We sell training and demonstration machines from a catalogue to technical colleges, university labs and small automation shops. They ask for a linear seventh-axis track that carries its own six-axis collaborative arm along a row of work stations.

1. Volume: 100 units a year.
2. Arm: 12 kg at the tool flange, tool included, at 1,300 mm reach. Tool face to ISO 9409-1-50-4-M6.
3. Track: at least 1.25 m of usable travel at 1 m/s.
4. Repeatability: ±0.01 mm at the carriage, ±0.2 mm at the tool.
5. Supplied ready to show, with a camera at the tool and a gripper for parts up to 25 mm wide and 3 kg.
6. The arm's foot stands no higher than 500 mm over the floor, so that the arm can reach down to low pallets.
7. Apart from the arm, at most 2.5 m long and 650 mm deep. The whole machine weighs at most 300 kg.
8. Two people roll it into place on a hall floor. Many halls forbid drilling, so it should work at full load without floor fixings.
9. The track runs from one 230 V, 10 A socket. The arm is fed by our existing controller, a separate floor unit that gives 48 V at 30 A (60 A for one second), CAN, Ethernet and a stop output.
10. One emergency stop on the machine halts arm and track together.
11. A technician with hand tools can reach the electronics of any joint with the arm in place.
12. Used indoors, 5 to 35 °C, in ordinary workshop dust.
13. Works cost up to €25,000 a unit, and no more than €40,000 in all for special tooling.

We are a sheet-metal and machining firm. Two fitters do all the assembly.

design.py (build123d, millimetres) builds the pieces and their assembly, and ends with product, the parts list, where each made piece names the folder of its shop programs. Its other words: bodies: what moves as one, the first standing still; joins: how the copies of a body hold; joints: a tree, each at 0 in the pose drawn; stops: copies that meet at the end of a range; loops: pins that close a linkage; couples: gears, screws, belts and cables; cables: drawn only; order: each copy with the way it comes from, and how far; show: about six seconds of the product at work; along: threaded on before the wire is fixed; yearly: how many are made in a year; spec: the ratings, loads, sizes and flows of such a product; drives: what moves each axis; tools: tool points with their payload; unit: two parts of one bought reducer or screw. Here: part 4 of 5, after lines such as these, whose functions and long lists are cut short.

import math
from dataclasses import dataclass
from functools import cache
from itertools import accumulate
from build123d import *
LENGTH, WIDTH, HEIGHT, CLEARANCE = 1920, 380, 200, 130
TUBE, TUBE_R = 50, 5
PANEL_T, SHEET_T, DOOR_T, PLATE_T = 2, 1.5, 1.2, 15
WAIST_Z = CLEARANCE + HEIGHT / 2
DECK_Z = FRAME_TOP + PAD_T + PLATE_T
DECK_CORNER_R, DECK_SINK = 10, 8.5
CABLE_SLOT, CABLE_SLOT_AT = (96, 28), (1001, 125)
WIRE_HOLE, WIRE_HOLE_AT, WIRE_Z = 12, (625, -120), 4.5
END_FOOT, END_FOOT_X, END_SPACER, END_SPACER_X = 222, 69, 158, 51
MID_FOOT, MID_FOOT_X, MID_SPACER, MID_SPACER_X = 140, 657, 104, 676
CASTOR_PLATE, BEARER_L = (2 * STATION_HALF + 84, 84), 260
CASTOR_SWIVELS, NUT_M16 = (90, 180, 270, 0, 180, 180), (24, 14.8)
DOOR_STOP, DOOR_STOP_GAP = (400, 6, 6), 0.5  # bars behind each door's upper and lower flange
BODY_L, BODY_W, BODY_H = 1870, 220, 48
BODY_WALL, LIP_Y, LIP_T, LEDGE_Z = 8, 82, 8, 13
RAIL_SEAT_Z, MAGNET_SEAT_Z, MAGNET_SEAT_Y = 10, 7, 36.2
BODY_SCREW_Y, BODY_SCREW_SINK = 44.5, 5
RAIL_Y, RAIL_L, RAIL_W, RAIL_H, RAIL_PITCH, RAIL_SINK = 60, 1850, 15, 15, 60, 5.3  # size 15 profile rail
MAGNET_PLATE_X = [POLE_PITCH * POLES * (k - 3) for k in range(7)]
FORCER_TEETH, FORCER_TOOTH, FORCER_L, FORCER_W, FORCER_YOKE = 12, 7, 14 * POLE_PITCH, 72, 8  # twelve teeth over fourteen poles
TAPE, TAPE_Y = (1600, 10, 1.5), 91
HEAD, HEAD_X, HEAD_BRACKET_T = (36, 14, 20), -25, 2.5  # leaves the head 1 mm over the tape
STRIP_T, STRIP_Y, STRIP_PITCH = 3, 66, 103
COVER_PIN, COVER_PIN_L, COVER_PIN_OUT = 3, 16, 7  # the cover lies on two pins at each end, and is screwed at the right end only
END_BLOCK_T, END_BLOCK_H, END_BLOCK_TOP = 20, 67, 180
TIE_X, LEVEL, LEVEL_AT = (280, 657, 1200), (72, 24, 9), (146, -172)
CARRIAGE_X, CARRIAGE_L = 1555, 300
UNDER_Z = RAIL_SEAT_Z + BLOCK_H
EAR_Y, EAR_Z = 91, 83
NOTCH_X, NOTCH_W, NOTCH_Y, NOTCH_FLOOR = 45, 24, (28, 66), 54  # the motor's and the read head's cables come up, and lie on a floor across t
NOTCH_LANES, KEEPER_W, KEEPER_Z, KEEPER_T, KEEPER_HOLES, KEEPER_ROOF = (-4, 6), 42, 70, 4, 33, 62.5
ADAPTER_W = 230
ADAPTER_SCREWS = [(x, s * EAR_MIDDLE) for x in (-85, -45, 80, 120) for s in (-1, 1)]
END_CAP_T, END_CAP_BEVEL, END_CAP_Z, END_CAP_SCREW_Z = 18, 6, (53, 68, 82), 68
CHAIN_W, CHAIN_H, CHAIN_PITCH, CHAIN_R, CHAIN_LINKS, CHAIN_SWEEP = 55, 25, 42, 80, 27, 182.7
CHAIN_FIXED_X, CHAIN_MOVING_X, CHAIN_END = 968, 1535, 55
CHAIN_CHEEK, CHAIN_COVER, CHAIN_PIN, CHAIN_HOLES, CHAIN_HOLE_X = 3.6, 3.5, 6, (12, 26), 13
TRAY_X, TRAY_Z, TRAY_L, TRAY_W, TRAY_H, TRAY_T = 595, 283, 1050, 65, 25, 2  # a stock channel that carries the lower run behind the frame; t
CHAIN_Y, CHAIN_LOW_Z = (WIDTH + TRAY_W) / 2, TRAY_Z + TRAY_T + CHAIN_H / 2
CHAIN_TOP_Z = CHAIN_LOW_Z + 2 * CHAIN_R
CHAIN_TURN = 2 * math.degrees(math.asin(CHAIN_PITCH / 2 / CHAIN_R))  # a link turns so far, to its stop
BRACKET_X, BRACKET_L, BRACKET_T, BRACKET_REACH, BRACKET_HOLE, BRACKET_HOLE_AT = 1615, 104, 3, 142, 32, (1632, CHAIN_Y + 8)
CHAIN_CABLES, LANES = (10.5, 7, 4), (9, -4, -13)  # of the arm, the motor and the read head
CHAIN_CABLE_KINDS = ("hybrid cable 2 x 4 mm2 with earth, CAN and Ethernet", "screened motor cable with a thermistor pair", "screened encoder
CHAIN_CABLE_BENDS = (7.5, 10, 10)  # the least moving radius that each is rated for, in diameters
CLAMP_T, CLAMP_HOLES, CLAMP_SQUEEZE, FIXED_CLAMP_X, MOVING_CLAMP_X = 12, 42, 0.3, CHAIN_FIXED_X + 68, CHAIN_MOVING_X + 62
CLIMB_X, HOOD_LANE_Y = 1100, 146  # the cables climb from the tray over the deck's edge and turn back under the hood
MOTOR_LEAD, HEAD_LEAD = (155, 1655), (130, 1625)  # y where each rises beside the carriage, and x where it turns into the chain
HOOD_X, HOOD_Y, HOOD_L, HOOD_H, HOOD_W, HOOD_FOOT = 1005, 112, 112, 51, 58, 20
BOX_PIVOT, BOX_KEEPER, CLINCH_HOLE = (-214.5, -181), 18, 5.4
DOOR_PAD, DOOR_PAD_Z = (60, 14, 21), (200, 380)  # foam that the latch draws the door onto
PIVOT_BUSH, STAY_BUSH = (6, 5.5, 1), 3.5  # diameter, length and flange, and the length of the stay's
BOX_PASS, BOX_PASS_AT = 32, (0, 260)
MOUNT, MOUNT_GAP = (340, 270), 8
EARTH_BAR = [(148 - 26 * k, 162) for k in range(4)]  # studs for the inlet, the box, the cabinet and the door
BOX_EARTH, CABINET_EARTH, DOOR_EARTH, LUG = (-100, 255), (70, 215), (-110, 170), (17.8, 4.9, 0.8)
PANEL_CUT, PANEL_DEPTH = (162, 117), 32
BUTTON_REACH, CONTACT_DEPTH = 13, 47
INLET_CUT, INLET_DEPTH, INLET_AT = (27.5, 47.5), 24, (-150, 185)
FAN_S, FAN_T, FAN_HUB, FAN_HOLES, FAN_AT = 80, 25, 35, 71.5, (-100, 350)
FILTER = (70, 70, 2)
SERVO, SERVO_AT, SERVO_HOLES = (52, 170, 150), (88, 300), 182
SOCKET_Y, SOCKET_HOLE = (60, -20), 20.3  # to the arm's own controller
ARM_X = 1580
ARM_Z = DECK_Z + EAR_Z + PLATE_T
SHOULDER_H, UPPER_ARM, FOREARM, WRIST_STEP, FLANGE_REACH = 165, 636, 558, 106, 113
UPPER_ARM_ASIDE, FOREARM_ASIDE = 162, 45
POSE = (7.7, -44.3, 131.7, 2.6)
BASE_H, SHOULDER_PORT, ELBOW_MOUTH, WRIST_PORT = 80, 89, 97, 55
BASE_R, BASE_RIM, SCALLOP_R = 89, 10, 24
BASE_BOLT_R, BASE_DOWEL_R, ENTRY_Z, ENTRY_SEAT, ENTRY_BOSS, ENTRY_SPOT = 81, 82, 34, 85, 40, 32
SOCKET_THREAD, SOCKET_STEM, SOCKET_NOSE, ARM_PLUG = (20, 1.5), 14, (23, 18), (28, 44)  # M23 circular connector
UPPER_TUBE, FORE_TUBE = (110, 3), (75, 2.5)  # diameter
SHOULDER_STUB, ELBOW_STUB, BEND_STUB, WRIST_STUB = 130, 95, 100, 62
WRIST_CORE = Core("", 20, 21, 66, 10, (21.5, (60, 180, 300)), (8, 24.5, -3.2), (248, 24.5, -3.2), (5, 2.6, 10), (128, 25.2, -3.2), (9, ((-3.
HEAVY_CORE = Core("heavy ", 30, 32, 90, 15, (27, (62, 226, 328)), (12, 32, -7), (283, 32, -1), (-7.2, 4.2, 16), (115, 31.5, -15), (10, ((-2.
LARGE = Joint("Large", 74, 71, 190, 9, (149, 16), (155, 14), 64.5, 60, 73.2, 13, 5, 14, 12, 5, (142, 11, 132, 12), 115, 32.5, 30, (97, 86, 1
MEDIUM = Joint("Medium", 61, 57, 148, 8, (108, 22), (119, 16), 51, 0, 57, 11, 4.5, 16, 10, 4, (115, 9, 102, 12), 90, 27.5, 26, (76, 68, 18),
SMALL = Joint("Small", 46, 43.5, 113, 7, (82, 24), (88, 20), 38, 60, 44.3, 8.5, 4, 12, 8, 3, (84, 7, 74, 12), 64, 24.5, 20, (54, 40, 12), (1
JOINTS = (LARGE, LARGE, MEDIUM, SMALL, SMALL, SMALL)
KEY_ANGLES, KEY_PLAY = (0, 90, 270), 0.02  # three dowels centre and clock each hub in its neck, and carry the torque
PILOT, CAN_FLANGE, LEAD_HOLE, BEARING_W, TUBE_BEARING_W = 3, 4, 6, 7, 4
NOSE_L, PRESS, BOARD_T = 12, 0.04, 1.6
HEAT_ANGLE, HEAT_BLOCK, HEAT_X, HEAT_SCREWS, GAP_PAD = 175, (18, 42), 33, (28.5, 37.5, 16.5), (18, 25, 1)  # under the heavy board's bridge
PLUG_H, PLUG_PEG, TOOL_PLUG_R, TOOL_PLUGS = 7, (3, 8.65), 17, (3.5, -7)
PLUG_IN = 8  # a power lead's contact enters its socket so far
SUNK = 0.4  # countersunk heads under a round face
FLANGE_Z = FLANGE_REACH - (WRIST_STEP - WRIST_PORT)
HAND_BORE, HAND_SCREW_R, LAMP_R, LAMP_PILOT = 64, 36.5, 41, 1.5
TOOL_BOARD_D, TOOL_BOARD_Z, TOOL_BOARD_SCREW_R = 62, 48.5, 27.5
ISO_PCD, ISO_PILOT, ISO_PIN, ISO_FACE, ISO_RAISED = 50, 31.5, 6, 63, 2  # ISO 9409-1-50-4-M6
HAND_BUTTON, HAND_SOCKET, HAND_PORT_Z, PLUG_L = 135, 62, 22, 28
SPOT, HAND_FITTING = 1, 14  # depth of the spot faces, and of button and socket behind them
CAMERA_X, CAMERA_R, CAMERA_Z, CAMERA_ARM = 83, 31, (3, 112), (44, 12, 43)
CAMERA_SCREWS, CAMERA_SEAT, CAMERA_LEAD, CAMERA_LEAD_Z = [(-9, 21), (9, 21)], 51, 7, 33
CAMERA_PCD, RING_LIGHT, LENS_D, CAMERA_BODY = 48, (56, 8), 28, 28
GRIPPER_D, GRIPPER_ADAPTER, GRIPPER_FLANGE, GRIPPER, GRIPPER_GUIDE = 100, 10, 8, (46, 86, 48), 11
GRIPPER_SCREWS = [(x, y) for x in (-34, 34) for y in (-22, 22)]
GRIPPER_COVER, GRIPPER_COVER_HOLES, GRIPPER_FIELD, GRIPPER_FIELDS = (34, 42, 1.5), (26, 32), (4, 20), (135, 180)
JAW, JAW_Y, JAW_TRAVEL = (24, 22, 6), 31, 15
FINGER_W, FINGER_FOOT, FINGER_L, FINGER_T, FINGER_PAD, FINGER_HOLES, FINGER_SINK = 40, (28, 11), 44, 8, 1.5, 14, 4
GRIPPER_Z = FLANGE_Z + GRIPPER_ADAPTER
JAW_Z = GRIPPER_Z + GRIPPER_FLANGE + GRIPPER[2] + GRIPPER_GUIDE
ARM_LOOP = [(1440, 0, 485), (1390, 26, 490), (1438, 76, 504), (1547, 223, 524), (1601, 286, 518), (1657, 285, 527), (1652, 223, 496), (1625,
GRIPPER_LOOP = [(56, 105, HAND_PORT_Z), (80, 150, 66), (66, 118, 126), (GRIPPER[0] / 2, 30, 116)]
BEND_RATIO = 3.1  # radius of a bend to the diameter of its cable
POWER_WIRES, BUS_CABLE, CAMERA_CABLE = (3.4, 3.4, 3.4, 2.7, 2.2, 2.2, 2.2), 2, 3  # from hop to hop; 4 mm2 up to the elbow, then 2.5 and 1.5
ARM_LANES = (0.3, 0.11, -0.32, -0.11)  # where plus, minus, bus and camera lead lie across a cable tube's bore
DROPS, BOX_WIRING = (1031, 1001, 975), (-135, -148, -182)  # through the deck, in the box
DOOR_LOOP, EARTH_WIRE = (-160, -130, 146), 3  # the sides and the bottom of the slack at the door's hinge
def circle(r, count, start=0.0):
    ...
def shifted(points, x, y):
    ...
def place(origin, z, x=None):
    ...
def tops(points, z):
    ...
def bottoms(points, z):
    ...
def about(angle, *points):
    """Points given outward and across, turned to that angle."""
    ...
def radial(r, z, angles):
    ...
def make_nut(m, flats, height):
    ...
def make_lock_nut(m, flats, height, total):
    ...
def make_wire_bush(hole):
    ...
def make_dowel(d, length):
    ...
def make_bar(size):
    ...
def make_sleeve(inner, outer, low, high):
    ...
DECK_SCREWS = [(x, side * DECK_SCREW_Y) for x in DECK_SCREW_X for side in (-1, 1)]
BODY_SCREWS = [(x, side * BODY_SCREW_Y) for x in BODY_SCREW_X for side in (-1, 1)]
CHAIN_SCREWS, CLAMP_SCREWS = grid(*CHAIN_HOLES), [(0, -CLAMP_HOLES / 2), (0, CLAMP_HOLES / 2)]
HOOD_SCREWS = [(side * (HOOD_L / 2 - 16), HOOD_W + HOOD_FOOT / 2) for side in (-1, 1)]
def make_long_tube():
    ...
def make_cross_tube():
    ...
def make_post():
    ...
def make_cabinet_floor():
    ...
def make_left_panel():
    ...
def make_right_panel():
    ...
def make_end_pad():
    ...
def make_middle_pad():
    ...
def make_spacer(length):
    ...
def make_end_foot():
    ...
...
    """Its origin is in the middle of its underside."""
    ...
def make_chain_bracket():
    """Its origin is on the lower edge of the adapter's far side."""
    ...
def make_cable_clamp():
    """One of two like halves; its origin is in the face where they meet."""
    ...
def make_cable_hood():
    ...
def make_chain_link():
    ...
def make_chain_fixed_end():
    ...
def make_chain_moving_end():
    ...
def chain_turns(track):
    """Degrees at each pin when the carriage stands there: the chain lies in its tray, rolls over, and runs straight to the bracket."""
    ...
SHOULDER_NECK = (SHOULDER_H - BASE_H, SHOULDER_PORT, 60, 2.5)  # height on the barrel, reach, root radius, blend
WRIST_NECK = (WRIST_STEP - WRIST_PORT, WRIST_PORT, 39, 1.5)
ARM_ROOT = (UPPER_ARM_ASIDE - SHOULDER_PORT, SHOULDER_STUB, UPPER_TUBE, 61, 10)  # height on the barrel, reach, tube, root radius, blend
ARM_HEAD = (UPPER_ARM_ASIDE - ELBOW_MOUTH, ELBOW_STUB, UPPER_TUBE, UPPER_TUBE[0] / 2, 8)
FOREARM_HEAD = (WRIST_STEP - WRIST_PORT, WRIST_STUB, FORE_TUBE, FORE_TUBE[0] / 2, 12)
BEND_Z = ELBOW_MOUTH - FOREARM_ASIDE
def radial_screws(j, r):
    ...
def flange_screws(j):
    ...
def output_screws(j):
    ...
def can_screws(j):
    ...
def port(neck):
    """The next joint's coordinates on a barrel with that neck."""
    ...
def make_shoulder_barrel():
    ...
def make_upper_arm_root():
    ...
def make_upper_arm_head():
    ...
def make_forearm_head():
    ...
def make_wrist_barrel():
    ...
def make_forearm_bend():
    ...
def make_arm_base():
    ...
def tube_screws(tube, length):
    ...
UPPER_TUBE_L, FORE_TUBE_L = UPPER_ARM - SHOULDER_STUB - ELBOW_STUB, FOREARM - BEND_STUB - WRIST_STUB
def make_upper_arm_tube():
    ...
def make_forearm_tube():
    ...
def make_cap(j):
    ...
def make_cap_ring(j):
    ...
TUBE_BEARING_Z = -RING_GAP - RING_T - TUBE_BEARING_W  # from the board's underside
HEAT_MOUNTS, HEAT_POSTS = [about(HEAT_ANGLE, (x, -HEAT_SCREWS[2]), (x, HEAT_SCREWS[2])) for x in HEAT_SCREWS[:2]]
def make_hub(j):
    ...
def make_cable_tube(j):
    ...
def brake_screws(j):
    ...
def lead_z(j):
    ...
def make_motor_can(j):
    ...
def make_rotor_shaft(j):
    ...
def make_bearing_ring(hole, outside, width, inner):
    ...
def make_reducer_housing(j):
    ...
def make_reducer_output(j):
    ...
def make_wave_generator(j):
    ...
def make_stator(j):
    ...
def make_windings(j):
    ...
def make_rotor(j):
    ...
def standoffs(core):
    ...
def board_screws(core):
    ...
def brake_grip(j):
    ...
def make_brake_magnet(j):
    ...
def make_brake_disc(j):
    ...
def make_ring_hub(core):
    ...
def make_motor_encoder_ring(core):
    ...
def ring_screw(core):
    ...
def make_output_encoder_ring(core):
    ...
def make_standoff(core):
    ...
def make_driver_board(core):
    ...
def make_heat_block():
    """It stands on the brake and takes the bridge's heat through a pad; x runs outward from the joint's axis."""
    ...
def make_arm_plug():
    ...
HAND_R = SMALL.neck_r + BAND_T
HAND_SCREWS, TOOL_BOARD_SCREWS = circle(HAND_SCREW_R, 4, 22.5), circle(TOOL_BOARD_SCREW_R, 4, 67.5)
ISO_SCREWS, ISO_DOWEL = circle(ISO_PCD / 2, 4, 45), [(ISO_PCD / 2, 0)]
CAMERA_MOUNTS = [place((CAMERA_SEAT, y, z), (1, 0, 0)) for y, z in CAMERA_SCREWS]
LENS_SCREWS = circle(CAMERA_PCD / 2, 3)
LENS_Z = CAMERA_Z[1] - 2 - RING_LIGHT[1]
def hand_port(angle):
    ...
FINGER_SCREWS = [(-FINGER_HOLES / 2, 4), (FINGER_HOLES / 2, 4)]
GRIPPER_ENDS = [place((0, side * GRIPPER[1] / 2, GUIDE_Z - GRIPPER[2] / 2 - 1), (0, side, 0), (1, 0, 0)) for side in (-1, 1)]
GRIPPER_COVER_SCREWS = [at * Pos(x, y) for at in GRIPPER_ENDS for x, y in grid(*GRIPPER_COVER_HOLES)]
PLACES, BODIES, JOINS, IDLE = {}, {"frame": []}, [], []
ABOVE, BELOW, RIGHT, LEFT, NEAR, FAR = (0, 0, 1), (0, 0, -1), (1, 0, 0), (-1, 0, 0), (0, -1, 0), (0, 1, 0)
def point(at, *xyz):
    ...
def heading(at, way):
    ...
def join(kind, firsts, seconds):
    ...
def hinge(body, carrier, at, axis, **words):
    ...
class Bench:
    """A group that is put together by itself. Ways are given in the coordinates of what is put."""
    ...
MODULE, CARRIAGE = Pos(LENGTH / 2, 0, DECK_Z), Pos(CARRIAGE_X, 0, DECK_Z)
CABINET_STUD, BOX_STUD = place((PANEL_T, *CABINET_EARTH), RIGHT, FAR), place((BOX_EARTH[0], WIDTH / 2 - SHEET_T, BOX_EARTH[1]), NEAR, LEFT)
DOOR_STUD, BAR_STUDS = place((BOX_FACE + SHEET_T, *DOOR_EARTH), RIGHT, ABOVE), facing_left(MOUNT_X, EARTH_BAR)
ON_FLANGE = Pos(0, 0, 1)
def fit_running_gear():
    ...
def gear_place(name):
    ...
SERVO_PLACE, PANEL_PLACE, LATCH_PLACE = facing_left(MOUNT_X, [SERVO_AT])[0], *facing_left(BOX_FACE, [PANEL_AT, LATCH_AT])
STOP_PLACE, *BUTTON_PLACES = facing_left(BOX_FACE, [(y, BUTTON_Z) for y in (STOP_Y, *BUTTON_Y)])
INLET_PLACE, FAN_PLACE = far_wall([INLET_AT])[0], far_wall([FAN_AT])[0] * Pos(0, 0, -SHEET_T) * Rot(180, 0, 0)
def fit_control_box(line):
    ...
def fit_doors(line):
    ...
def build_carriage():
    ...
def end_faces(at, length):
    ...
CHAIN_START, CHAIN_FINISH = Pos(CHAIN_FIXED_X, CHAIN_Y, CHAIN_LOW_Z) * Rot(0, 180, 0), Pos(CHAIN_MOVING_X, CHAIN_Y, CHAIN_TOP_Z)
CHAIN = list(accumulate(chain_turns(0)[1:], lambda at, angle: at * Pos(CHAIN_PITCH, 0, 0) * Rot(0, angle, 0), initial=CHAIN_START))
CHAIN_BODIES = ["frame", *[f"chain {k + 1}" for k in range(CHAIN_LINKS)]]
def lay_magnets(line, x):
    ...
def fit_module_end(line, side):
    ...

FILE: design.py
def fit_module(line):
    deck = line.put("Deck", [Pos(0, 0, DECK_Z - PLATE_T)], travel=120)
    line.screw("Cap", 8, 16, tops(DECK_SCREWS, DECK_Z - DECK_SINK))  # foil shims on the welded pads bring the deck level
    join("glue", line.put("Deck bush", [Pos(*WIRE_HOLE_AT, DECK_Z)], travel=120), deck)
    body = line.put("Module body", [MODULE], travel=120)
    line.screw("Cap", 6, 16, tops(BODY_SCREWS, RAIL_SEAT_Z - BODY_SCREW_SINK), MODULE)
    line.put("Rail", [MODULE * Pos(0, y, RAIL_SEAT_Z) for y in (-RAIL_Y, RAIL_Y)], travel=120)
    line.screw("Cap", 4, 16, tops(RAIL_SCREWS, RAIL_SEAT_Z + RAIL_H - RAIL_SINK), MODULE)
    for x in MAGNET_PLATE_X[:-1]:
        lay_magnets(line, x)
    join("glue", line.put("Scale tape", [MODULE * Pos(0, TAPE_Y, LEDGE_Z)], path=[(0, 0, 2), (0, -16, 0), (0, 0, 120)]), body)
    line.put("Edge strip", [MODULE * Pos(0, y, BODY_H) for y in (-STRIP_MIDDLE, STRIP_MIDDLE)], travel=120)
    line.screw("Sunk", 3, 8, tops(STRIP_SCREWS, BODY_H + STRIP_T), MODULE)
    join("glue", line.put("Tie mount", tops([(x, WIRE_HOLE_AT[1]) for x in TIE_X], DECK_Z), travel=120) + line.put("Spirit level", [Pos(*LEVEL_AT, DECK_Z)], travel=120), deck)
    line.put("Slot sensor", [MODULE * at for at in SENSORS], travel=120)
    line.screw("Cap", 3, 8, [at * p for at in SENSORS for p in tops(SENSOR_SCREWS, 3)], MODULE)
    line.take(build_carriage(), way=RIGHT, travel=LENGTH - CARRIAGE_X + CARRIAGE_L)
    # The carriage runs on while the last magnets are still out, so that all four blocks are on the rails before the forcer is pulled down.
    first = len(line.steps)
    lay_magnets(line, MAGNET_PLATE_X[-1])
    for step in line.steps[first + 1:]:
        step["aside"] = dict.fromkeys(BODIES["carriage"], [-CARRIAGE_L, 0, 0])
    fit_module_end(line, 0)
    line.put("Top cover", [MODULE], path=[(COVER_PIN_OUT + 2, 0, 0), (0, 0, 120)])
    fit_module_end(line, 1)
    line.screw("Cap", 3, 20, tops(RIB_SCREWS, END_BLOCK_T / 2), end_faces(MODULE, BODY_L)[1])

    line.put("Saddle cap", end_faces(CARRIAGE, CARRIAGE_L), FAR, body="carriage")
    line.screw("Cap", 4, 20, [at * p for at in end_faces(CARRIAGE, CARRIAGE_L) for p in tops(EAR_ENDS, END_CAP_T - 6)], body="carriage", travel=80)
    top = CARRIAGE * Pos(0, 0, EAR_Z)
    adapter = line.put("Adapter plate", [top], body="carriage")
    line.screw("Cap", 8, 20, tops(ADAPTER_SCREWS, PLATE_T - DECK_SINK), top, "carriage")
    join("press", line.put("Dowel 6x20", tops(shifted(BASE_DOWELS, ARM_X, 0), ARM_Z - 12), body="carriage"), adapter)
    line.put("Cable hood", [Pos(HOOD_X, HOOD_Y, DECK_Z)])
    line.screw("Button", 4, 10, tops(shifted(HOOD_SCREWS, HOOD_X, HOOD_Y), DECK_Z + SHEET_T))
    bracket = line.put("Chain bracket", [Pos(BRACKET_X, ADAPTER_W / 2, DECK_Z + EAR_Z)], body="carriage")
    line.screw("Cap", 5, 10, [p * Pos(0, 0, BRACKET_T) for p in BRACKET_SCREWS], top, "carriage")
    line.put("Chain fixed end", [CHAIN_START], BELOW)
    line.screw("Sunk", 4, 8, tops(FIXED_SCREWS, TRAY_Z + TRAY_T + CHAIN_COVER), travel=80)
    for k, (at, angle) in enumerate(zip(CHAIN, chain_turns(0))):
        line.put("Chain link", [at], body=CHAIN_BODIES[k + 1], in_place="opened")
        IDLE.append(hinge(CHAIN_BODIES[k + 1], CHAIN_BODIES[k], at, FAR, range=[round(-angle - 0.5 * (k > 0), 2), round(CHAIN_TURN - angle, 2)], limp=True))
    line.put("Chain moving end", [CHAIN_FINISH], body="carriage", in_place="opened")
    under, over = CHAIN_TOP_Z + CHAIN_H / 2, DECK_Z + EAR_Z + BRACKET_TOP
    line.screw("Sunk", 4, 12, bottoms(MOVING_SCREWS, under - CHAIN_COVER), body="carriage", travel=60)
    line.put("Lock nut M4", tops(MOVING_SCREWS, over), body="carriage")
    join("snap", line.put("Grommet", [Pos(*BRACKET_HOLE_AT, over)], body="carriage"), bracket)
    for x, z, way, body in ((FIXED_CLAMP_X, CHAIN_LOW_Z, 1, "frame"), (MOVING_CLAMP_X, CHAIN_TOP_Z, -1, "carriage")):
        line.put("Cable clamp", [Pos(x, CHAIN_Y, z) * Rot(0, 90 + 90 * way, 0)], BELOW, body=body)
        line.put("Cable clamp", [Pos(x, CHAIN_Y, z) * Rot(0, 90 - 90 * way, 0)], body=body)
    line.screw("Cap", 4, 30, tops(shifted(CLAMP_SCREWS, FIXED_CLAMP_X, CHAIN_Y), CHAIN_LOW_Z + CHAIN_H / 2))
    line.screw("Cap", 4, 35, tops(shifted(CLAMP_SCREWS, MOVING_CLAMP_X, CHAIN_Y), over), body="carriage")
    line.put("Lock nut M4", bottoms(shifted(CLAMP_SCREWS, MOVING_CLAMP_X, CHAIN_Y), under - CHAIN_H), body="carriage")


# The arm's links, and each joint's barrel and hub.

BASE = Pos(ARM_X, 0, ARM_Z)
SHOULDER = BASE * Pos(0, 0, SHOULDER_H) * Rot(0, 0, POSE[0])
UPPER = SHOULDER * Rot(0, POSE[1], 0)
FORE = UPPER * Pos(0, -FOREARM_ASIDE, UPPER_ARM) * Rot(0, POSE[2], 0)
WRIST = FORE * Pos(0, -WRIST_STEP, FOREARM) * Rot(0, POSE[3], 0)
WRIST_MOUTH = WRIST_STEP - WRIST_PORT
ELBOW = FORE * place((0, -BEND_Z, 0), FAR, ABOVE)
HAND = WRIST * place((WRIST_MOUTH, 0, WRIST_STEP), RIGHT, ABOVE)
BARRELS = (SHOULDER * place((0, 0, BASE_H - SHOULDER_H), ABOVE, NEAR), UPPER * place((0, -SHOULDER_PORT, 0), NEAR, ABOVE), UPPER * place((0, -ELBOW_MOUTH, UPPER_ARM), NEAR, BELOW),
           FORE * place((0, -WRIST_MOUTH, FOREARM), FAR, BELOW), WRIST * place((0, 0, WRIST_MOUTH), BELOW, FAR), WRIST * place((WRIST_MOUTH, 0, WRIST_STEP), LEFT, BELOW))
HUBS = (BASE * Pos(0, 0, BASE_H), BARRELS[0] * port(SHOULDER_NECK), ELBOW * Rot(180, 0, 0), BARRELS[4] * port(WRIST_NECK), BARRELS[5] * port(WRIST_NECK), HAND * Rot(180, 0, 0))
BRANCHES = (SHOULDER_NECK, ARM_ROOT, ARM_HEAD, FOREARM_HEAD, WRIST_NECK, WRIST_NECK)
LINKS = ("carriage", "shoulder", "upper arm", "forearm", "wrist 1", "wrist 2", "hand")
BARREL_LINKS = (LINKS[1], LINKS[2], LINKS[2], LINKS[3], LINKS[4], LINKS[5])
HUB_LINKS = (LINKS[0], LINKS[1], LINKS[3], LINKS[4], LINKS[5], LINKS[6])
MOTORS, REDUCERS = [], []
NECKS = ("Arm base-1", "Shoulder barrel-1", "Forearm bend-1", "Wrist barrel-1", "Wrist barrel-2", "Hand housing-1")
ENTRY = BASE * radial(ENTRY_SEAT, ENTRY_Z, [180])[0]


def build_drive(k):
    """Reducer, motor, brake and motor encoder of a joint, as one cartridge."""
    j, at, fixed, spinning = JOINTS[k], BARRELS[k], BARREL_LINKS[k], f"J{k + 1} rotor"
    piece, board = j.core.piece, at * Pos(0, 0, j.board_z)
    drive, can = Bench(f"J{k + 1} drive", fixed), Bench(f"J{k + 1} motor can", fixed)
    reducer = drive.unit([(f"{j.name} reducer housing", at), (f"{j.name} reducer output", HUBS[k], HUB_LINKS[k]), (f"{j.name} wave generator", at, spinning)])
    shaft = drive.put(f"{j.name} rotor shaft", [at], body=spinning)
    rotor = drive.put(f"{j.name} rotor", [at], travel=80, body=spinning)
    shell = can.put(f"{j.name} motor can", [at])
    bearing = can.unit([(piece("bearing outer ring"), at * Pos(0, 0, j.bearing_z)), (piece("bearing inner ring"), at * Pos(0, 0, j.bearing_z), spinning)], BELOW)
    stator = can.unit([(f"{j.name} stator", at), (f"{j.name} windings", at)], BELOW)
    join("glue", can.put("Lead bush", [at * radial(j.can_r, lead_z(j), [j.core.angles[1]])[0]], travel=10), shell)
    drive.take(can, at, travel=90)
    drive.screw("Cap", j.can_screw, 10, tops(can_screws(j), j.can_seat + CAN_FLANGE), at)
    drive.unit([(f"{j.name} brake", at), (f"{j.name} brake disc", at, spinning)])  # the disc floats between armature and plate
    drive.screw("Cap", j.can_screw, j.lengths[4], tops(brake_screws(j), j.can_end + brake_grip(j)), at)
    track = Bench(f"J{k + 1} motor encoder", spinning)
    hub = track.put(piece("ring hub"), [board])
    steady = track.unit([(piece("tube bearing outer ring"), board * Pos(0, 0, TUBE_BEARING_Z)), (piece("tube bearing inner ring"), board * Pos(0, 0, TUBE_BEARING_Z), HUB_LINKS[k])])
    join("glue", steady[:1] + track.put(piece("motor encoder ring"), [board]), hub)
    drive.take(track, at, travel=30)
    drive.put(piece("standoff"), [at * p for p in tops(standoffs(j.core), j.brake_end)])
    join("press", [reducer[2], bearing[1], *hub], shaft)
    join("glue", rotor, shaft)
    join("glue", [stator[0], bearing[0]], shell)
    MOTORS.append([stator[0], rotor[0]])
    REDUCERS.append([reducer[2], reducer[1]])
    return drive


def fit_joint(link, k):
    """Fills a barrel. With the output's ring off, hub and tube draw out again and bare the reducer's screws."""
    j, at, out = JOINTS[k], BARRELS[k], HUBS[k]
    link.take(build_drive(k), at, BELOW, j.board_z + 10)
    link.screw("Cap", j.screw, j.lengths[0], bottoms(flange_screws(j), j.seat - j.flange[1]), at)
    spindle = Bench(f"J{k + 1} hub", HUB_LINKS[k])
    hub = spindle.put(f"{j.name} hub", [out])
    join("press", spindle.put("Dowel {}x{}".format(*j.key), [out * p for p in radial(j.neck_r - 0.4 - j.key[1], j.radial_z, KEY_ANGLES)], travel=20), hub)
    join("glue", spindle.put(f"{j.name} cable tube", [out]), hub)
    link.take(spindle, at, BELOW, j.board_z + 40)
    link.screw("Cap", j.screw, j.lengths[1], bottoms(output_screws(j), j.hub_end), out, HUB_LINKS[k])
    if j.core is HEAVY_CORE:
        seat = at * Pos(0, 0, j.brake_end) * Rot(0, 0, HEAT_ANGLE)
        block = link.put("Heat block", [seat], travel=80)
        link.screw("Cap", 3, 16, tops(HEAT_MOUNTS, j.board_z - 5), at)
        join("glue", link.put("Gap pad", [seat * Pos(HEAT_X, 0, j.core.standoff - 0.8 * GAP_PAD[2])]), block)
    link.put(j.core.piece("driver board"), [at * Pos(0, 0, j.board_z)])
    link.screw("Cap", 2.5, 6, tops(board_screws(j.core), j.board_z + BOARD_T), at)
    track, seat = Bench(f"J{k + 1} output encoder", HUB_LINKS[k]), at * Pos(0, 0, j.ring_z)
    track.put(j.core.piece("output encoder ring"), [seat])
    track.put("Ring set screw", [seat * ring_screw(j.core)], travel=5)
    link.take(track, at, travel=60)


def close_joint(line, k):
    """Once its leads are plugged in."""
    j, at, body = JOINTS[k], BARRELS[k], BARREL_LINKS[k]
    line.put(f"{j.name} cap ring", [at], travel=80, body=body)
    line.put(f"{j.name} cap", [at], travel=80, body=body)
    line.screw("Cap", 3, j.lengths[3], [Pos(x, y, z + j.cap_grip) for x, y, z in j.bosses()], at, body, 80)


def bond_tube(link, piece, tube, length, first, at, second, second_at):
    """Bonds a tube between two castings; the first stands at its origin."""
    ends = link.put(first[0], [first[1]])
    pipe = link.put(piece, [at])
    ends += link.put(second, [second_at], LEFT)
    link.screw("Button", 3, 6, tube_screws(tube, length), at)
    join("glue", ends, pipe)


def build_hand():
    hand = Bench("hand", "hand")
    hand.put("Hand housing", [HAND])
    hand.put("Hand button", [HAND * hand_port(HAND_BUTTON)], travel=20)
    hand.put("Hand socket", [HAND * hand_port(HAND_SOCKET)], travel=20)
    face = Bench("tool flange", "hand")
    flange = face.put("Tool flange", [HAND])
    face.put("Tool board", [TOOL_BOARD])
    face.screw("Cap", 2.5, 6, bottoms(TOOL_BOARD_SCREWS, TOOL_BOARD_Z - BOARD_T), HAND)
    join("glue", face.put("Lamp ring", [HAND], BELOW), flange)
    hand.take(face, HAND, travel=30)
    hand.screw("Cap", 4, 18, tops(HAND_SCREWS, FLANGE_Z - ISO_RAISED - 4.5), HAND)
    return hand


def fit_camera(line):
    """It stands before two of the hand's radial screws, and goes on after them."""
    line.put("Camera housing", [HAND], RIGHT, body="hand")
    line.screw("Cap", 4, 16, CAMERA_MOUNTS, HAND, "hand", 3 * CAMERA_R)
    lens = HAND * Pos(CAMERA_X, 0, LENS_Z)
    light, camera = line.unit([("Ring light", lens, "hand"), ("Camera", lens, "hand")])
    join("glue", [camera], [light])
    line.put("Tapping screw", [lens * p for p in tops(LENS_SCREWS, 3)], travel=20, body="hand")


TOOL_BOARD = HAND * Pos(0, 0, TOOL_BOARD_Z) * Rot(180, 0, 0)


def fit_arm(line):
    line.put("Arm base", [BASE], body="carriage")
    line.screw("Cap", 8, 25, tops(BASE_BOLTS, BASE_RIM), BASE, "carriage")
    line.put("Base socket", [ENTRY], travel=20, body="carriage")
    line.put("Arm plug", [ENTRY], travel=20, body="carriage")
    links = [Bench(name, name) for name in LINKS[1:6]]
    links[0].put("Shoulder barrel", [BARRELS[0]])
    bond_tube(links[1], "Upper arm tube", UPPER_TUBE, UPPER_TUBE_L, ("Upper arm root", BARRELS[1]), BARRELS[1] * place((SHOULDER_STUB, 0, ARM_ROOT[0]), RIGHT, BELOW), "Upper arm head", BARRELS[2])
    bond_tube(links[2], "Forearm tube", FORE_TUBE, FORE_TUBE_L, ("Forearm bend", ELBOW), ELBOW * place((BEND_STUB, 0, BEND_Z), RIGHT, BELOW), "Forearm head", BARRELS[3])
    links[3].put("Wrist barrel", [BARRELS[4]])
    links[4].put("Wrist barrel", [BARRELS[5]])
    for k in range(6):
        fit_joint(links[LINKS.index(BARREL_LINKS[k]) - 1], k)
    for k, (j, link) in enumerate(zip(JOINTS, [*links, build_hand()])):
        line.take(link, HUBS[k], ABOVE if k < 2 else BELOW, 40)
        line.screw("Sunk", j.screw, j.lengths[2], radial_screws(j, j.neck_r - SUNK), HUBS[k], HUB_LINKS[k], 40)
        join("glue", line.put(f"{j.name} band", [HUBS[k] * Rot(0, 0, 180)], body=HUB_LINKS[k], in_place="opened"), [NECKS[k]])
    for k in range(6):
        close_joint(line, k)


def fit_gripper(line):
    join("press", line.put("Dowel 6x12", [HAND * p for p in tops(ISO_DOWEL, FLANGE_Z - 7)], body="hand"), ["Tool flange-1"])
    line.put("Gripper adapter", [HAND], body="hand")
    line.screw("Cap", 6, 12, tops(ISO_SCREWS, GRIPPER_Z - 6), HAND, "hand", 80)
    jaws = [(HAND, "near jaw"), (HAND * Rot(0, 0, 180), "far jaw")]
    line.unit([("Gripper case", HAND, "hand"), ("Gripper guide", HAND, "hand"), ("Gripper pinion", HAND, "pinion"), *[(body.capitalize(), at, body) for at, body in jaws],
               *[("Gripper cover", HAND * at, "hand") for at in GRIPPER_ENDS]], travel=80)
    line.screw("Button", 3, 6, [at * Pos(0, 0, GRIPPER_COVER[2]) for at in GRIPPER_COVER_SCREWS], HAND, "hand")
    line.screw("Cap", 5, 16, tops(GRIPPER_SCREWS, GRIPPER_Z + GRIPPER_FLANGE), HAND, "hand", 100)
    for side, body in jaws:
        at = side * Pos(0, JAW_Y, JAW_Z + JAW[2])
        finger = line.put("Finger", [at], body=body)
        line.screw("Cap", 4, 12, tops(FINGER_SCREWS, FINGER_FOOT[1] - FINGER_SINK), at, body, 80)
        join("glue", line.put("Finger pad", [at * place((0, -FINGER_FOOT[0] / 2, FINGER_FOOT[1] + FINGER_L / 2), NEAR, RIGHT)], path=[(0, 0, 3), (0, 60, 0)], body=body), finger)
    line.put("Hand plug", [HAND * hand_port(HAND_SOCKET)], body="hand")


# The screws of carriage and arm go in with thread locker.
LINE = Bench("unit", "frame")
LINE.take(fit_running_gear())
fit_module(LINE)
fit_control_box(LINE)
fit_arm(LINE)
fit_camera(LINE)
fit_gripper(LINE)
fit_doors(LINE)


# Cables, from corner to corner.


def rounded(corners, r):
    """Each corner is a body and a point. Gives body, point and direction where each bend begins and ends."""
    points = [Vector(*p) for _, p in corners]
    ways = [(b - a).normalized() for a, b in zip(points, points[1:])]
    through = [(corners[0][0], points[0], ways[0])]
    for (body, _), p, before, after in zip(corners[1:], points[1:], ways, ways[1:]):
        reach = max(r * math.tan(math.radians(before.get_angle(after) / 2)), r / 4)
        through += [(body, p - before * reach, before), (body, p + after * reach, after)]
    through.append((corners[-1][0], points[-1], ways[-1]))
    return [[body, [round(v, 2) for v in p], [round(v, 4) for v in way]] for last, (body, p, way) in zip([None, *through], through) if last is None or (p - last[1]).dot(way) > 1]


def cable(d, corners, finish="black rubber", r=None):
    return {"d": d, "finish": finish, "through": rounded(corners, r or BEND_RATIO * d)}


def on(body, at, *points):
    return [(body, point(at, *p)) for p in points]


def fixed(*points):
    return [("frame", p) for p in points]


def polar(r, angle, z):
    return (*circle(r, 1, angle)[0], z)


def lane_at(core, n):
    return ARM_LANES[n] * core.tube_bore


def riser_r(j):
    """Leads pass between the board and the barrel's wall at this radius."""
    return max(j.core.board_d / 2 + 4.5, j.can_r + 8)


def out_of_socket(socket, out, up, r):
    """A lead's contact in a socket, and where the lead, running straight on through its plug, reaches that radius."""
    angle, middle, mouth = socket
    return about(angle, (middle + out, mouth + PLUG_IN, up), (middle + out, -math.sqrt(r ** 2 - (middle + out) ** 2), up))


def board_top(k):
    return BARRELS[k] * Pos(0, 0, JOINTS[k].board_z + BOARD_T)


def through_hub(k, n):
    """Lead n (plus, minus, bus or camera) from its plug on a joint's board, over the output's ring to the mouth of the cable tube."""
    c, corners = JOINTS[k].core, []
    if n < 2:
        (angle, middle, mouth), (pitch, up, plug) = c.middle, c.plug
        out = middle + pitch * (0.5 - n)
        bend = mouth - plug - 0.65 * c.level - 0.6 * (out - middle + abs(pitch) / 2)
        corners = about(angle, (out, mouth + PLUG_IN, up), (out, bend, up), (out - c.level, bend, c.level))
    elif n == 2:
        corners = [polar(*c.bus[1:], z) for z in (PLUG_H, c.level)]
    return on(BARREL_LINKS[k], board_top(k), *corners) + on(BARREL_LINKS[k], HUBS[k], (lane_at(c, n), 0, JOINTS[k].board_z + BOARD_T + c.level))


def through_branch(k, n):
    """The same from its plug at the board's edge, down past the motor to the barrel's branch."""
    j, c, r = JOINTS[k], JOINTS[k].core, riser_r(JOINTS[k])
    if n < 2:
        corners = out_of_socket(c.edge, c.plug[0] * (0.5 - n), c.plug[1], r)
    else:
        corners = [polar(c.board_d / 2 - 1, c.bus[0], 2.2), polar(r + 1, c.bus[0], 2.2)] if n == 2 else [polar(r - 0.5, c.angles[2], c.level)]
    down = (*corners[-1][:2], -c.standoff - 2)
    return on(BARREL_LINKS[k], board_top(k), *corners, down) + on(BARREL_LINKS[k], BARRELS[k], (j.can_r + 7, 0, BRANCHES[k][0] + lane_at(c, n)))


def hops(n):
    """From the base's socket by every board to the hand."""
    heavy, wrist = lane_at(HEAVY_CORE, n), lane_at(WRIST_CORE, n)
    yield on("carriage", BASE, (SOCKET_STEM - ENTRY_SEAT, 0, ENTRY_Z - heavy), (heavy, 0, ENTRY_Z - heavy)) + through_hub(0, n)[::-1]
    yield through_branch(0, n) + through_hub(1, n)[::-1]
    yield through_branch(1, n) + through_branch(2, n)[::-1]
    yield through_hub(2, n) + on("forearm", ELBOW, (heavy, 0, BEND_Z - heavy), (BEND_STUB + FORE_TUBE_L / 2, 2 * heavy, BEND_Z)) + through_branch(3, n)[::-1]
    yield through_hub(3, n) + through_branch(4, n)[::-1]
    yield through_hub(4, n) + through_branch(5, n)[::-1]
    face, (power, bus) = TOOL_BOARD_Z - BOARD_T, TOOL_PLUGS
    ends = [[(power + WRIST_CORE.plug[0] * (0.5 - n), 0, face - PLUG_H)]] * 2 + [[(bus, 0, face - PLUG_H)], [(3, 10, CAMERA_LEAD_Z), (HAND_BORE / 2 - 5, 1.6, CAMERA_LEAD_Z), *camera_way(1.6)]]
    yield through_hub(5, n) + on("hand", HAND, (wrist, 0, 2 - SMALL.hub_end), *ends[n])


def camera_way(lane):
    return [(CAMERA_X, lane, CAMERA_LEAD_Z), (CAMERA_X, lane, LENS_Z - 14 - CAMERA_BODY)]

def arm_cables():
    """Each lead is threaded with its plugs on, and twists along its tube as the joint turns."""
    for n, (sizes, finish) in enumerate(((POWER_WIRES, "red plastic"), (POWER_WIRES, "black plastic"), ([BUS_CABLE] * 7, "green plastic"))):
        yield from (cable(d, corners, finish) for d, corners in zip(sizes, hops(n)))
    yield cable(CAMERA_CABLE, sum(hops(3), []), "grey plastic")
    for k, (j, body) in enumerate(zip(JOINTS, BARREL_LINKS)):
        c, d, top = j.core, j.motor[5], j.board_z + BOARD_T
        r, (brake_angle, lead_angle, _) = max(c.board_d / 2 + 3.5, j.can_r + 6.5), c.angles
        for (out, up), (lane, rise) in zip(c.motor_plug[1], ((-0.52, -0.3), (0, 0.6), (0.52, -0.3))):
            corners, z = out_of_socket(c.motor, out, up, r + (up - c.motor_plug[1][0][1]) / 2), lead_z(j) + rise * d - top
            yield cable(d, on(body, board_top(k), *corners, (*corners[1][:2], -c.standoff), *about(lead_angle, (r + 1, lane * d, z), (j.motor[0] / 2 - 2.5, lane * d, z))), "blue plastic")
        for lane in (-1, 1):
            z, edge = j.brake_end - 4 - top, c.board_d / 2
            yield cable(1.1, on(body, board_top(k), *about(brake_angle, (edge + 0.5, lane, 2.4), (edge + 4.5, lane, 2.4), (edge + 4.5, lane, z), (j.brake[0] / 2, lane, z))), "yellow plastic")
    plug, inner = TOOL_BOARD_Z - BOARD_T - PLUG_H + 2, HAND_R - SPOT - HAND_FITTING
    for d, angle, lane in ((1.1, HAND_BUTTON, -0.7), (1.1, HAND_BUTTON, 0.7), (4, HAND_SOCKET, 0)):
        yield cable(d, on("hand", HAND * Rot(0, 0, angle), (TOOL_PLUG_R, lane, plug), (TOOL_PLUG_R, lane, HAND_PORT_Z), (inner + 1, lane, HAND_PORT_Z)))
    yield cable(3, on("hand", HAND, (TOOL_PLUG_R, -1.6, plug), (TOOL_PLUG_R, -1.6, CAMERA_LEAD_Z), *camera_way(-1.6)))
    yield cable(4.5, on("hand", HAND, polar(HAND_R - SPOT + PLUG_L, HAND_SOCKET, HAND_PORT_Z), *GRIPPER_LOOP), r=44)


def chain_cable(number, before, after, finish="black rubber"):
    """From the carriage through every link in its lane, up from the tray and under the hood, down through the deck, and on through the cabinet."""
    d, lane, drop, low = CHAIN_CABLES[number], LANES[number], (DROPS[number], CABLE_SLOT_AT[1] - 3), DECK_Z + CHAIN_H / 2
    links = [[body, point(at, CHAIN_PITCH / 2, lane, 0), heading(at, LEFT)] for body, at in zip(CHAIN_BODIES[1:], CHAIN)]
    head = rounded(before + on("carriage", CHAIN_FINISH, (CHAIN_END - CLAMP_T + 1, lane, 0)), BEND_RATIO * d)
    x, y = CLIMB_X + lane, CHAIN_Y + lane
    climb = fixed((x, y, CHAIN_LOW_Z), (x, y, low), (x, HOOD_LANE_Y - lane, low), (*drop, low), (*drop, after[0][1][2]))
    tail = rounded(on("frame", CHAIN_START, (-CHAIN_H / 2, lane, 0)) + climb + after, BEND_RATIO * d)
    kind = f"{CHAIN_CABLE_KINDS[number]}, PUR, for drag chains, least moving radius {CHAIN_CABLE_BENDS[number]} x d"
    return {"d": d, "finish": finish, "bought": kind, "through": head + links[::-1] + tail}


def wire(name, number):
    return point(gear_place(name), *terminals(name)[number])


def span(a, b, x):
    """From one terminal in the box to another, by way of the depth x."""
    return fixed(a, (x, *a[1:]), (x, *b[1:]), b)


def into_box(y, z, end, x):
    """Through the grommet at that offset, to a terminal by way of the depth x."""
    y, z = BOX_PASS_AT[0] + y, BOX_PASS_AT[1] + z
    return fixed((TUBE + 30, y, z), (x, y, z), (x, *end[1:]), end)


def track_cables():
    mouth = LENGTH - SOCKET_STEM
    servo = [point(SERVO_PLACE, x, y, z - 6) for x, y, z in SERVO_PLUGS]
    loop = [("carriage", p) for p in (point(ENTRY, 0, 0, ARM_PLUG[1]), *ARM_LOOP)]  # it lies low, under the sweep of the shoulder
    yield chain_cable(0, loop, fixed((LENGTH - 200, SOCKET_Y[0], WAIST_Z), (mouth, SOCKET_Y[0], WAIST_Z)))
    (motor_x, head_x), (motor_z, head_z) = [NOTCH_X + lane for lane in NOTCH_LANES], [NOTCH_FLOOR + d / 2 for d in CHAIN_CABLES[1:]]
    motor = on("carriage", CARRIAGE, (motor_x, FORCER_W / 2 + 3, UNDER_Z - FORCER_YOKE), (motor_x, FORCER_W / 2 + 3, motor_z), (motor_x, MOTOR_LEAD[0], motor_z))
    motor += on("carriage", Location(), (MOTOR_LEAD[1], CHAIN_Y + LANES[1], CHAIN_TOP_Z))
    yield chain_cable(1, motor, into_box(7, -5, servo[4], BOX_WIRING[2]), "orange rubber")
    head = on("carriage", CARRIAGE, (HEAD_X + HEAD[0] / 2, TAPE_Y, 30), (HEAD_X + 34, TAPE_Y, 30), (head_x, NOTCH_Y[0] + 22, 30), (head_x, NOTCH_Y[0] + 22, head_z), (head_x, HEAD_LEAD[0], head_z))
    head += on("carriage", Location(), (HEAD_LEAD[1], CHAIN_Y + LANES[2], CHAIN_TOP_Z))
    yield chain_cable(2, head, into_box(7, 5, servo[3], BOX_WIRING[2]), "green rubber")
    (hole_x, y), z = WIRE_HOLE_AT, DECK_Z + WIRE_Z
    limits = [(point(SERVO_PLACE, 4 * side, SERVO_PLUGS[2][1] - 7, SERVO[2] - 6), BOX_WIRING[2]) for side in (-1, 1)]
    inputs = (limits[0], (wire("PLC", 1), BOX_WIRING[0]), limits[1])
    for number, (at, lane) in enumerate(zip(SENSORS, (-1.5, 1.5, 0))):
        x, _, top = point(MODULE * at, -6, -7, 0)
        sweep = [(x - 26, y + lane, top), (x - 14, y + lane, z)] if x < hole_x else [(x - 24, y, top), (x - 230, y, z)]
        down = hole_x + (2.5 if x > hole_x else -2)
        yield cable(2.5, fixed((x, y + lane, top), *sweep, (down, y + lane, z), (down, y + lane, BOX_PASS_AT[1])) + into_box(-8, 3 * number - 3, *inputs[number]))
    yield cable(6, fixed((mouth, SOCKET_Y[1], WAIST_Z), (LENGTH - 200, SOCKET_Y[1], WAIST_Z)) + into_box(-2, -8, wire("Safety relay", 1), BOX_WIRING[1]), "grey rubber")
    yield cable(4, fixed((mouth, SOCKET_Y[1], WAIST_Z + 5.5), (LENGTH - 200, SOCKET_Y[1], WAIST_Z + 5.5)) + into_box(-6, 8.5, wire("PLC", 9), BOX_WIRING[1]), "grey rubber")


def lug_wire(seat, body="frame", straight=10):
    """The end of a lug, and the corner behind it."""
    return on(body, seat, (0, LUG[0], LUG[1] / 2), (0, LUG[0] + straight, LUG[1] / 2))


def earth_wires():
    inlet = point(INLET_PLACE, 0, -12, -INLET_DEPTH)
    bar = [lug_wire(seat) for seat in BAR_STUDS]
    ys, z, (near, far, low), hinge_y = [y for y, _ in EARTH_BAR], bar[0][1][1][2], DOOR_LOOP, BOX_PIVOT[1] - 2
    y, pass_z, cabinet = BOX_PASS_AT[0], BOX_PASS_AT[1] + 9, lug_wire(CABINET_STUD * ON_FLANGE, straight=20)
    for corners in (bar[0] + fixed((inlet[0], ys[0], inlet[2]), inlet),
                    bar[1] + fixed((BOX_EARTH[0], ys[1], z)) + lug_wire(BOX_STUD * ON_FLANGE, straight=35)[::-1],
                    bar[2] + fixed((near - 10, ys[2], z), (near - 10, y, pass_z), (TUBE + 30, y, pass_z), (TUBE + 30, *cabinet[1][1][1:])) + cabinet[::-1],
                    bar[3] + fixed((far + 4, ys[3], z), (far + 4, hinge_y, z), (near, hinge_y, low - 4)) + lug_wire(DOOR_STUD * ON_FLANGE, "box door", 50)[::-1]):
        yield cable(EARTH_WIRE, corners, "#b5c41e plastic")


def door_cables():
    """Two cores or more each; they hang in a loop beside the hinge."""
    near, far, low = DOOR_LOOP
    starts = [point(at, 5, -14, 3 - CONTACT_DEPTH) for at in (STOP_PLACE, *BUTTON_PLACES)] + [point(PANEL_PLACE, 0, -50, -PANEL_DEPTH)]
    for k, (start, end) in enumerate(zip(starts, [wire("Safety relay", 2), wire("Safety relay", 5), *[wire("PLC", number) for number in range(4, 7)]])):
        lane = BOX_PIVOT[1] + 5 + 8 * k
        door_side = [("box door", p) for p in (start, (near, *start[1:]), (near, lane, low))]
        yield cable(4, door_side + fixed((far, lane, low), (far, lane, max(end[2] + 6 * k, low + 30)), (far, *end[1:]), end), "grey rubber")


def box_cables():
    servo = [point(SERVO_PLACE, x, y, z - 6) for x, y, z in SERVO_PLUGS]
    inlet, breaker = point(INLET_PLACE, 0, 10, -INLET_DEPTH), wire("Breaker", 4)
    yield cable(6, fixed(inlet, (inlet[0], breaker[1], inlet[2]), (inlet[0], *breaker[1:]), breaker))
    for a, b, d in ((wire("Breaker", 0), wire("Mains filter", 1), 6), (wire("Mains filter", 3), wire("Contactor", 4), 6), (wire("Mains filter", 5), wire("Power supply", 4), 5)):
        yield cable(d, span(a, b, BOX_WIRING[0]))
    yield cable(6, span(wire("Contactor", 1), servo[0], BOX_WIRING[2]))
    for a, b in ((wire("Power supply", 5), wire("Terminal strip", 1)), (wire("Terminal strip", 3), wire("PLC", 13)), (wire("Terminal strip", 5), wire("Safety relay", 4)), (wire("Safety relay", 0), wire("Contactor", 5))):
        yield cable(4, span(a, b, BOX_WIRING[1]), "blue plastic")
    for a, b in ((wire("Safety relay", 3), servo[1]), (wire("PLC", 7), servo[2])):
        yield cable(4, span(a, b, BOX_WIRING[2]), "grey rubber")
    for lane, finish in ((-0.8, "red plastic"), (0.8, "black plastic")):
        fan, strip = point(FAN_PLACE, 0, FAN_S / 2, FAN_T / 2), wire("Terminal strip", 0)
        turns = [fan, (*fan[:2], BOX_PASS_AT[1] + 22), (BOX_WIRING[2] + 12, fan[1], BOX_PASS_AT[1] + 22), (BOX_WIRING[2] + 12, *strip[1:]), strip]
        yield cable(1.4, fixed(*[(x, y + lane, z) for x, y, z in turns]), finish)


def copies(name, piece):
    return [at * piece for at in PLACES[name]]


if __name__ == "__main__":
    assembly = Compound(children=[
        *copies("Long tube", make_long_tube()),  # Long tube
        *copies("Cross tube", make_cross_tube()),  # Cross tube
        *copies("Cabinet floor", make_cabinet_floor()),  # Cabinet floor
        *copies("Post", make_post()),  # Post
        *copies("Door stop", make_bar(DOOR_STOP)),  # Door stop
        *copies("End pad", make_end_pad()),  # End pad
        *copies("Middle pad", make_middle_pad()),  # Middle pad
        *copies("Left panel", make_left_panel()),  # Left panel
        *copies("Right panel", make_right_panel()),  # Right panel
        *copies("Weld stud", make_weld_stud()),  # Weld stud
        *copies("Chain tray", make_chain_tray()),  # Chain tray
        *copies("End spacer", make_spacer(END_SPACER)),  # End spacer
        *copies("Middle spacer", make_spacer(MID_SPACER)),  # Middle spacer
        *copies("Bearer bar", make_spacer(BEARER_L)),  # Bearer bar
        *copies("End foot", make_end_foot()),  # End foot
        *copies("Middle foot", make_middle_foot()),  # Middle foot
        *copies("Castor bearer", make_castor_bearer()),  # Castor bearer
        *copies("Earth lug", make_earth_lug()),  # Earth lug
        *copies("Serrated washer M5", make_sleeve(5.3, 10, 0, 1.2)),  # Serrated washer M5
        *copies("Nut M5", make_nut(5, 8, 4.7)),  # Nut M5
        *copies("Castor plate", make_castor_plate()),  # Castor plate
        *copies("Castor fork", make_castor_fork()),  # Castor fork
        *copies("Castor axle", make_castor_axle()),  # Castor axle
        *copies("Castor wheel", make_castor_wheel()),  # Castor wheel
        *copies("Lowered floor lock", make_floor_lock(True)),  # Lowered floor lock
        *copies("Floor lock pad", make_lock_pad()),  # Floor lock pad
        *copies("Raised floor lock", make_floor_lock(False)),  # Raised floor lock
        *copies("Levelling stud", make_leveller_stud()),  # Levelling stud
        *copies("Levelling base", make_leveller_base()),  # Levelling base
        *copies("Levelling sole", make_leveller_sole()),  # Levelling sole
        *copies("Nut M16", make_nut(16, *NUT_M16)),  # Nut M16
        *copies("Deck", make_deck()),  # Deck
        *copies("Deck bush", make_wire_bush(WIRE_HOLE)),  # Deck bush
        *copies("Module body", make_module_body()),  # Module body
        *copies("Rail", make_rail()),  # Rail
        *copies("Magnet plate", make_magnet_plate()),  # Magnet plate
        *copies("Magnet row", make_magnet_row()),  # Magnet row
        *copies("Scale tape", make_scale_tape()),  # Scale tape
        *copies("Edge strip", make_edge_strip()),  # Edge strip
        *copies("Tie mount", make_tie_mount()),  # Tie mount
        *copies("Spirit level", make_level()),  # Spirit level
        *copies("Slot sensor", make_slot_sensor()),  # Slot sensor
        *copies("Saddle", make_saddle()),  # Saddle
        *copies("Ball block", make_ball_block()),  # Ball block
        *copies("Forcer core", make_forcer_core()),  # Forcer core
        *copies("Forcer coils", make_forcer_coils()),  # Forcer coils
        *copies("Read head", make_read_head()),  # Read head
        *copies("Head bracket", make_head_bracket()),  # Head bracket
        *copies("Cable keeper", make_cable_keeper()),  # Cable keeper
        *copies("Glide pad", make_glide_pad()),  # Glide pad
        *copies("Sensor flag", make_sensor_flag()),  # Sensor flag
        *copies("Dowel 6x20", make_dowel(6, 20)),  # Dowel 6x20
        *copies("End block", make_end_block()),  # End block
        *copies("Dowel 3x16", make_dowel(COVER_PIN, COVER_PIN_L)),  # Dowel 3x16
        *copies("Buffer", make_buffer()),  # Buffer
        *copies("Top cover", make_top_cover()),  # Top cover
        *copies("Saddle cap", make_saddle_cap()),  # Saddle cap
        *copies("Adapter plate", make_adapter_plate()),  # Adapter plate
        *copies("Cable hood", make_cable_hood()),  # Cable hood
        *copies("Chain fixed end", make_chain_fixed_end()),  # Chain fixed end
        *copies("Chain link", make_chain_link()),  # Chain link
        *copies("Chain moving end", make_chain_moving_end()),  # Chain moving end
        *copies("Chain bracket", make_chain_bracket()),  # Chain bracket
        *copies("Lock nut M4", make_lock_nut(4, 7, 3.2, 5)),  # Lock nut M4
        *copies("Grommet", make_grommet()),  # Grommet
        *copies("Cable clamp", make_cable_clamp()),  # Cable clamp
        *copies("Box shell", make_box_shell()),  # Box shell
        *copies("Box lid", make_box_lid()),  # Box lid
        *copies("Mounting plate", make_mounting_plate()),  # Mounting plate
        *copies("Clinch nut M4", make_clinch_nut()),  # Clinch nut M4
        *copies("Clinch stud M5", make_clinch_stud()),  # Clinch stud M5
        *copies("DIN rail", make_din_rail()),  # DIN rail
        *copies("Breaker", make_switchgear("Breaker")),  # Breaker
        *copies("Mains filter", make_switchgear("Mains filter")),  # Mains filter
        *copies("Contactor", make_switchgear("Contactor")),  # Contactor
        *copies("Power supply", make_switchgear("Power supply")),  # Power supply
        *copies("PLC", make_switchgear("PLC")),  # PLC
        *copies("Safety relay", make_switchgear("Safety relay")),  # Safety relay
        *copies("Terminal strip", make_switchgear("Terminal strip")),  # Terminal strip
        *copies("Servo drive", make_servo_drive()),  # Servo drive
        *copies("Plate spacer", make_sleeve(6.4, 12, 0, MOUNT_GAP)),  # Plate spacer
        *copies("Lock nut M6", make_lock_nut(6, 10, 5.2, 7)),  # Lock nut M6
        *copies("Fan frame", make_fan_frame()),  # Fan frame
        *copies("Fan rotor", make_fan_rotor()),  # Fan rotor
        *copies("Mains inlet", make_inlet()),  # Mains inlet
        *copies("Box door", make_box_door()),  # Box door
        *copies("Touch panel", make_touch_panel()),  # Touch panel
        *copies("Touch screen", make_screen()),  # Touch screen
        *copies("Stop button", make_stop_collar()),  # Stop button
        *copies("Stop button head", make_stop_head()),  # Stop button head
        *copies("Stop button nut", make_sleeve(22, 29, 0, 5)),  # Stop button nut
        *copies("Stop button contacts", make_contact_block()),  # Stop button contacts
        *copies("Push button", make_button_barrel()),  # Push button
        *copies("Push button cap", make_button_cap()),  # Push button cap
        *copies("Push button nut", make_sleeve(22, 29, 0, 5)),  # Push button nut
        *copies("Push button contacts", make_contact_block()),  # Push button contacts
        *copies("Latch", make_latch()),  # Latch
        *copies("Latch cam", make_latch_cam()),  # Latch cam
        *copies("Pivot bush", make_pivot_bush(PIVOT_BUSH[1])),  # Pivot bush
        *copies("Stay bush", make_pivot_bush(STAY_BUSH)),  # Stay bush
        *copies("Door stay", make_door_stay()),  # Door stay
        *copies("Stay pin", make_stay_pin()),  # Stay pin
        *copies("Door pad", make_bar(DOOR_PAD)),  # Door pad
        *copies("Dust filter", make_bar(FILTER)),  # Dust filter
        *copies("Arm socket", make_panel_socket()),  # Arm socket
        *copies("Arm socket nut", make_nut(20, 24, 5)),  # Arm socket nut
        *copies("Arm base", make_arm_base()),  # Arm base
        *copies("Base socket", make_panel_socket()),  # Base socket
        *copies("Arm plug", make_arm_plug()),  # Arm plug
        *copies("Shoulder barrel", make_shoulder_barrel()),  # Shoulder barrel
        *copies("Upper arm root", make_upper_arm_root()),  # Upper arm root
        *copies("Upper arm tube", make_upper_arm_tube()),  # Upper arm tube
        *copies("Upper arm head", make_upper_arm_head()),  # Upper arm head
        *copies("Forearm bend", make_forearm_bend()),  # Forearm bend
        *copies("Forearm tube", make_forearm_tube()),  # Forearm tube
        *copies("Forearm head", make_forearm_head()),  # Forearm head
        *copies("Wrist barrel", make_wrist_barrel()),  # Wrist barrel
        *copies("Large reducer housing", make_reducer_housing(LARGE)),  # Large reducer housing
        *copies("Large reducer output", make_reducer_output(LARGE)),  # Large reducer output
        *copies("Large wave generator", make_wave_generator(LARGE)),  # Large wave generator
        *copies("Large rotor shaft", make_rotor_shaft(LARGE)),  # Large rotor shaft
        *copies("Large rotor", make_rotor(LARGE)),  # Large rotor
        *copies("Large motor can", make_motor_can(LARGE)),  # Large motor can
        *copies("Large stator", make_stator(LARGE)),  # Large stator
        *copies("Large windings", make_windings(LARGE)),  # Large windings
        *copies("Lead bush", make_wire_bush(LEAD_HOLE)),  # Lead bush
        *copies("Large brake", make_brake_magnet(LARGE)),  # Large brake
        *copies("Large brake disc", make_brake_disc(LARGE)),  # Large brake disc
        *copies("Large hub", make_hub(LARGE)),  # Large hub
        *copies("Dowel 8x14", make_dowel(*LARGE.key)),  # Dowel 8x14
        *copies("Large cable tube", make_cable_tube(LARGE)),  # Large cable tube
        *copies("Large cap ring", make_cap_ring(LARGE)),  # Large cap ring
        *copies("Large cap", make_cap(LARGE)),  # Large cap
        *copies("Heavy bearing outer ring", make_bearing_ring(HEAVY_CORE.journal, HEAVY_CORE.bearing, BEARING_W, False)),  # Heavy bearing outer ring
        *copies("Heavy bearing inner ring", make_bearing_ring(HEAVY_CORE.journal, HEAVY_CORE.bearing, BEARING_W, True)),  # Heavy bearing inner ring
        *copies("Heavy tube bearing outer ring", make_bearing_ring(HEAVY_CORE.tube, HEAVY_CORE.tube_bearing, TUBE_BEARING_W, False)),  # Heavy tube bearing outer ring
        *copies("Heavy tube bearing inner ring", make_bearing_ring(HEAVY_CORE.tube, HEAVY_CORE.tube_bearing, TUBE_BEARING_W, True)),  # Heavy tube bearing inner ring
        *copies("Heavy ring hub", make_ring_hub(HEAVY_CORE)),  # Heavy ring hub
        *copies("Heavy motor encoder ring", make_motor_encoder_ring(HEAVY_CORE)),  # Heavy motor encoder ring
        *copies("Heavy output encoder ring", make_output_encoder_ring(HEAVY_CORE)),  # Heavy output encoder ring
        *copies("Heavy standoff", make_standoff(HEAVY_CORE)),  # Heavy standoff
        *copies("Heavy driver board", make_driver_board(HEAVY_CORE)),  # Heavy driver board
        *copies("Heat block", make_heat_block()),  # Heat block
        *copies("Gap pad", make_bar(GAP_PAD)),  # Gap pad
        *copies("Medium reducer housing", make_reducer_housing(MEDIUM)),  # Medium reducer housing
        *copies("Medium reducer output", make_reducer_output(MEDIUM)),  # Medium reducer output
        *copies("Medium wave generator", make_wave_generator(MEDIUM)),  # Medium wave generator
        *copies("Medium rotor shaft", make_rotor_shaft(MEDIUM)),  # Medium rotor shaft
        *copies("Medium rotor", make_rotor(MEDIUM)),  # Medium rotor
        *copies("Medium motor can", make_motor_can(MEDIUM)),  # Medium motor can
        *copies("Medium stator", make_stator(MEDIUM)),  # Medium stator
        *copies("Medium windings", make_windings(MEDIUM)),  # Medium windings
        *copies("Medium brake", make_brake_magnet(MEDIUM)),  # Medium brake
        *copies("Medium brake disc", make_brake_disc(MEDIUM)),  # Medium brake disc
        *copies("Medium hub", make_hub(MEDIUM)),  # Medium hub
        *copies("Dowel 6x10", make_dowel(*MEDIUM.key)),  # Dowel 6x10
        *copies("Medium cable tube", make_cable_tube(MEDIUM)),  # Medium cable tube
        *copies("Medium cap ring", make_cap_ring(MEDIUM)),  # Medium cap ring
        *copies("Medium cap", make_cap(MEDIUM)),  # Medium cap
        *copies("Small reducer housing", make_reducer_housing(SMALL)),  # Small reducer housing
        *copies("Small reducer output", make_reducer_output(SMALL)),  # Small reducer output
        *copies("Small wave generator", make_wave_generator(SMALL)),  # Small wave generator
        *copies("Small rotor shaft", make_rotor_shaft(SMALL)),  # Small rotor shaft
        *copies("Small rotor", make_rotor(SMALL)),  # Small rotor
        *copies("Small motor can", make_motor_can(SMALL)),  # Small motor can
        *copies("Small stator", make_stator(SMALL)),  # Small stator
        *copies("Small windings", make_windings(SMALL)),  # Small windings
        *copies("Small brake", make_brake_magnet(SMALL)),  # Small brake
        *copies("Small brake disc", make_brake_disc(SMALL)),  # Small brake disc
        *copies("Small hub", make_hub(SMALL)),  # Small hub
        *copies("Dowel 4x10", make_dowel(*SMALL.key)),  # Dowel 4x10
        *copies("Small cable tube", make_cable_tube(SMALL)),  # Small cable tube
        *copies("Small cap ring", make_cap_ring(SMALL)),  # Small cap ring
        *copies("Small cap", make_cap(SMALL)),  # Small cap
        *copies("Bearing outer ring", make_bearing_ring(WRIST_CORE.journal, WRIST_CORE.bearing, BEARING_W, False)),  # Bearing outer ring
        *copies("Bearing inner ring", make_bearing_ring(WRIST_CORE.journal, WRIST_CORE.bearing, BEARING_W, True)),  # Bearing inner ring
        *copies("Tube bearing outer ring", make_bearing_ring(WRIST_CORE.tube, WRIST_CORE.tube_bearing, TUBE_BEARING_W, False)),  # Tube bearing outer ring
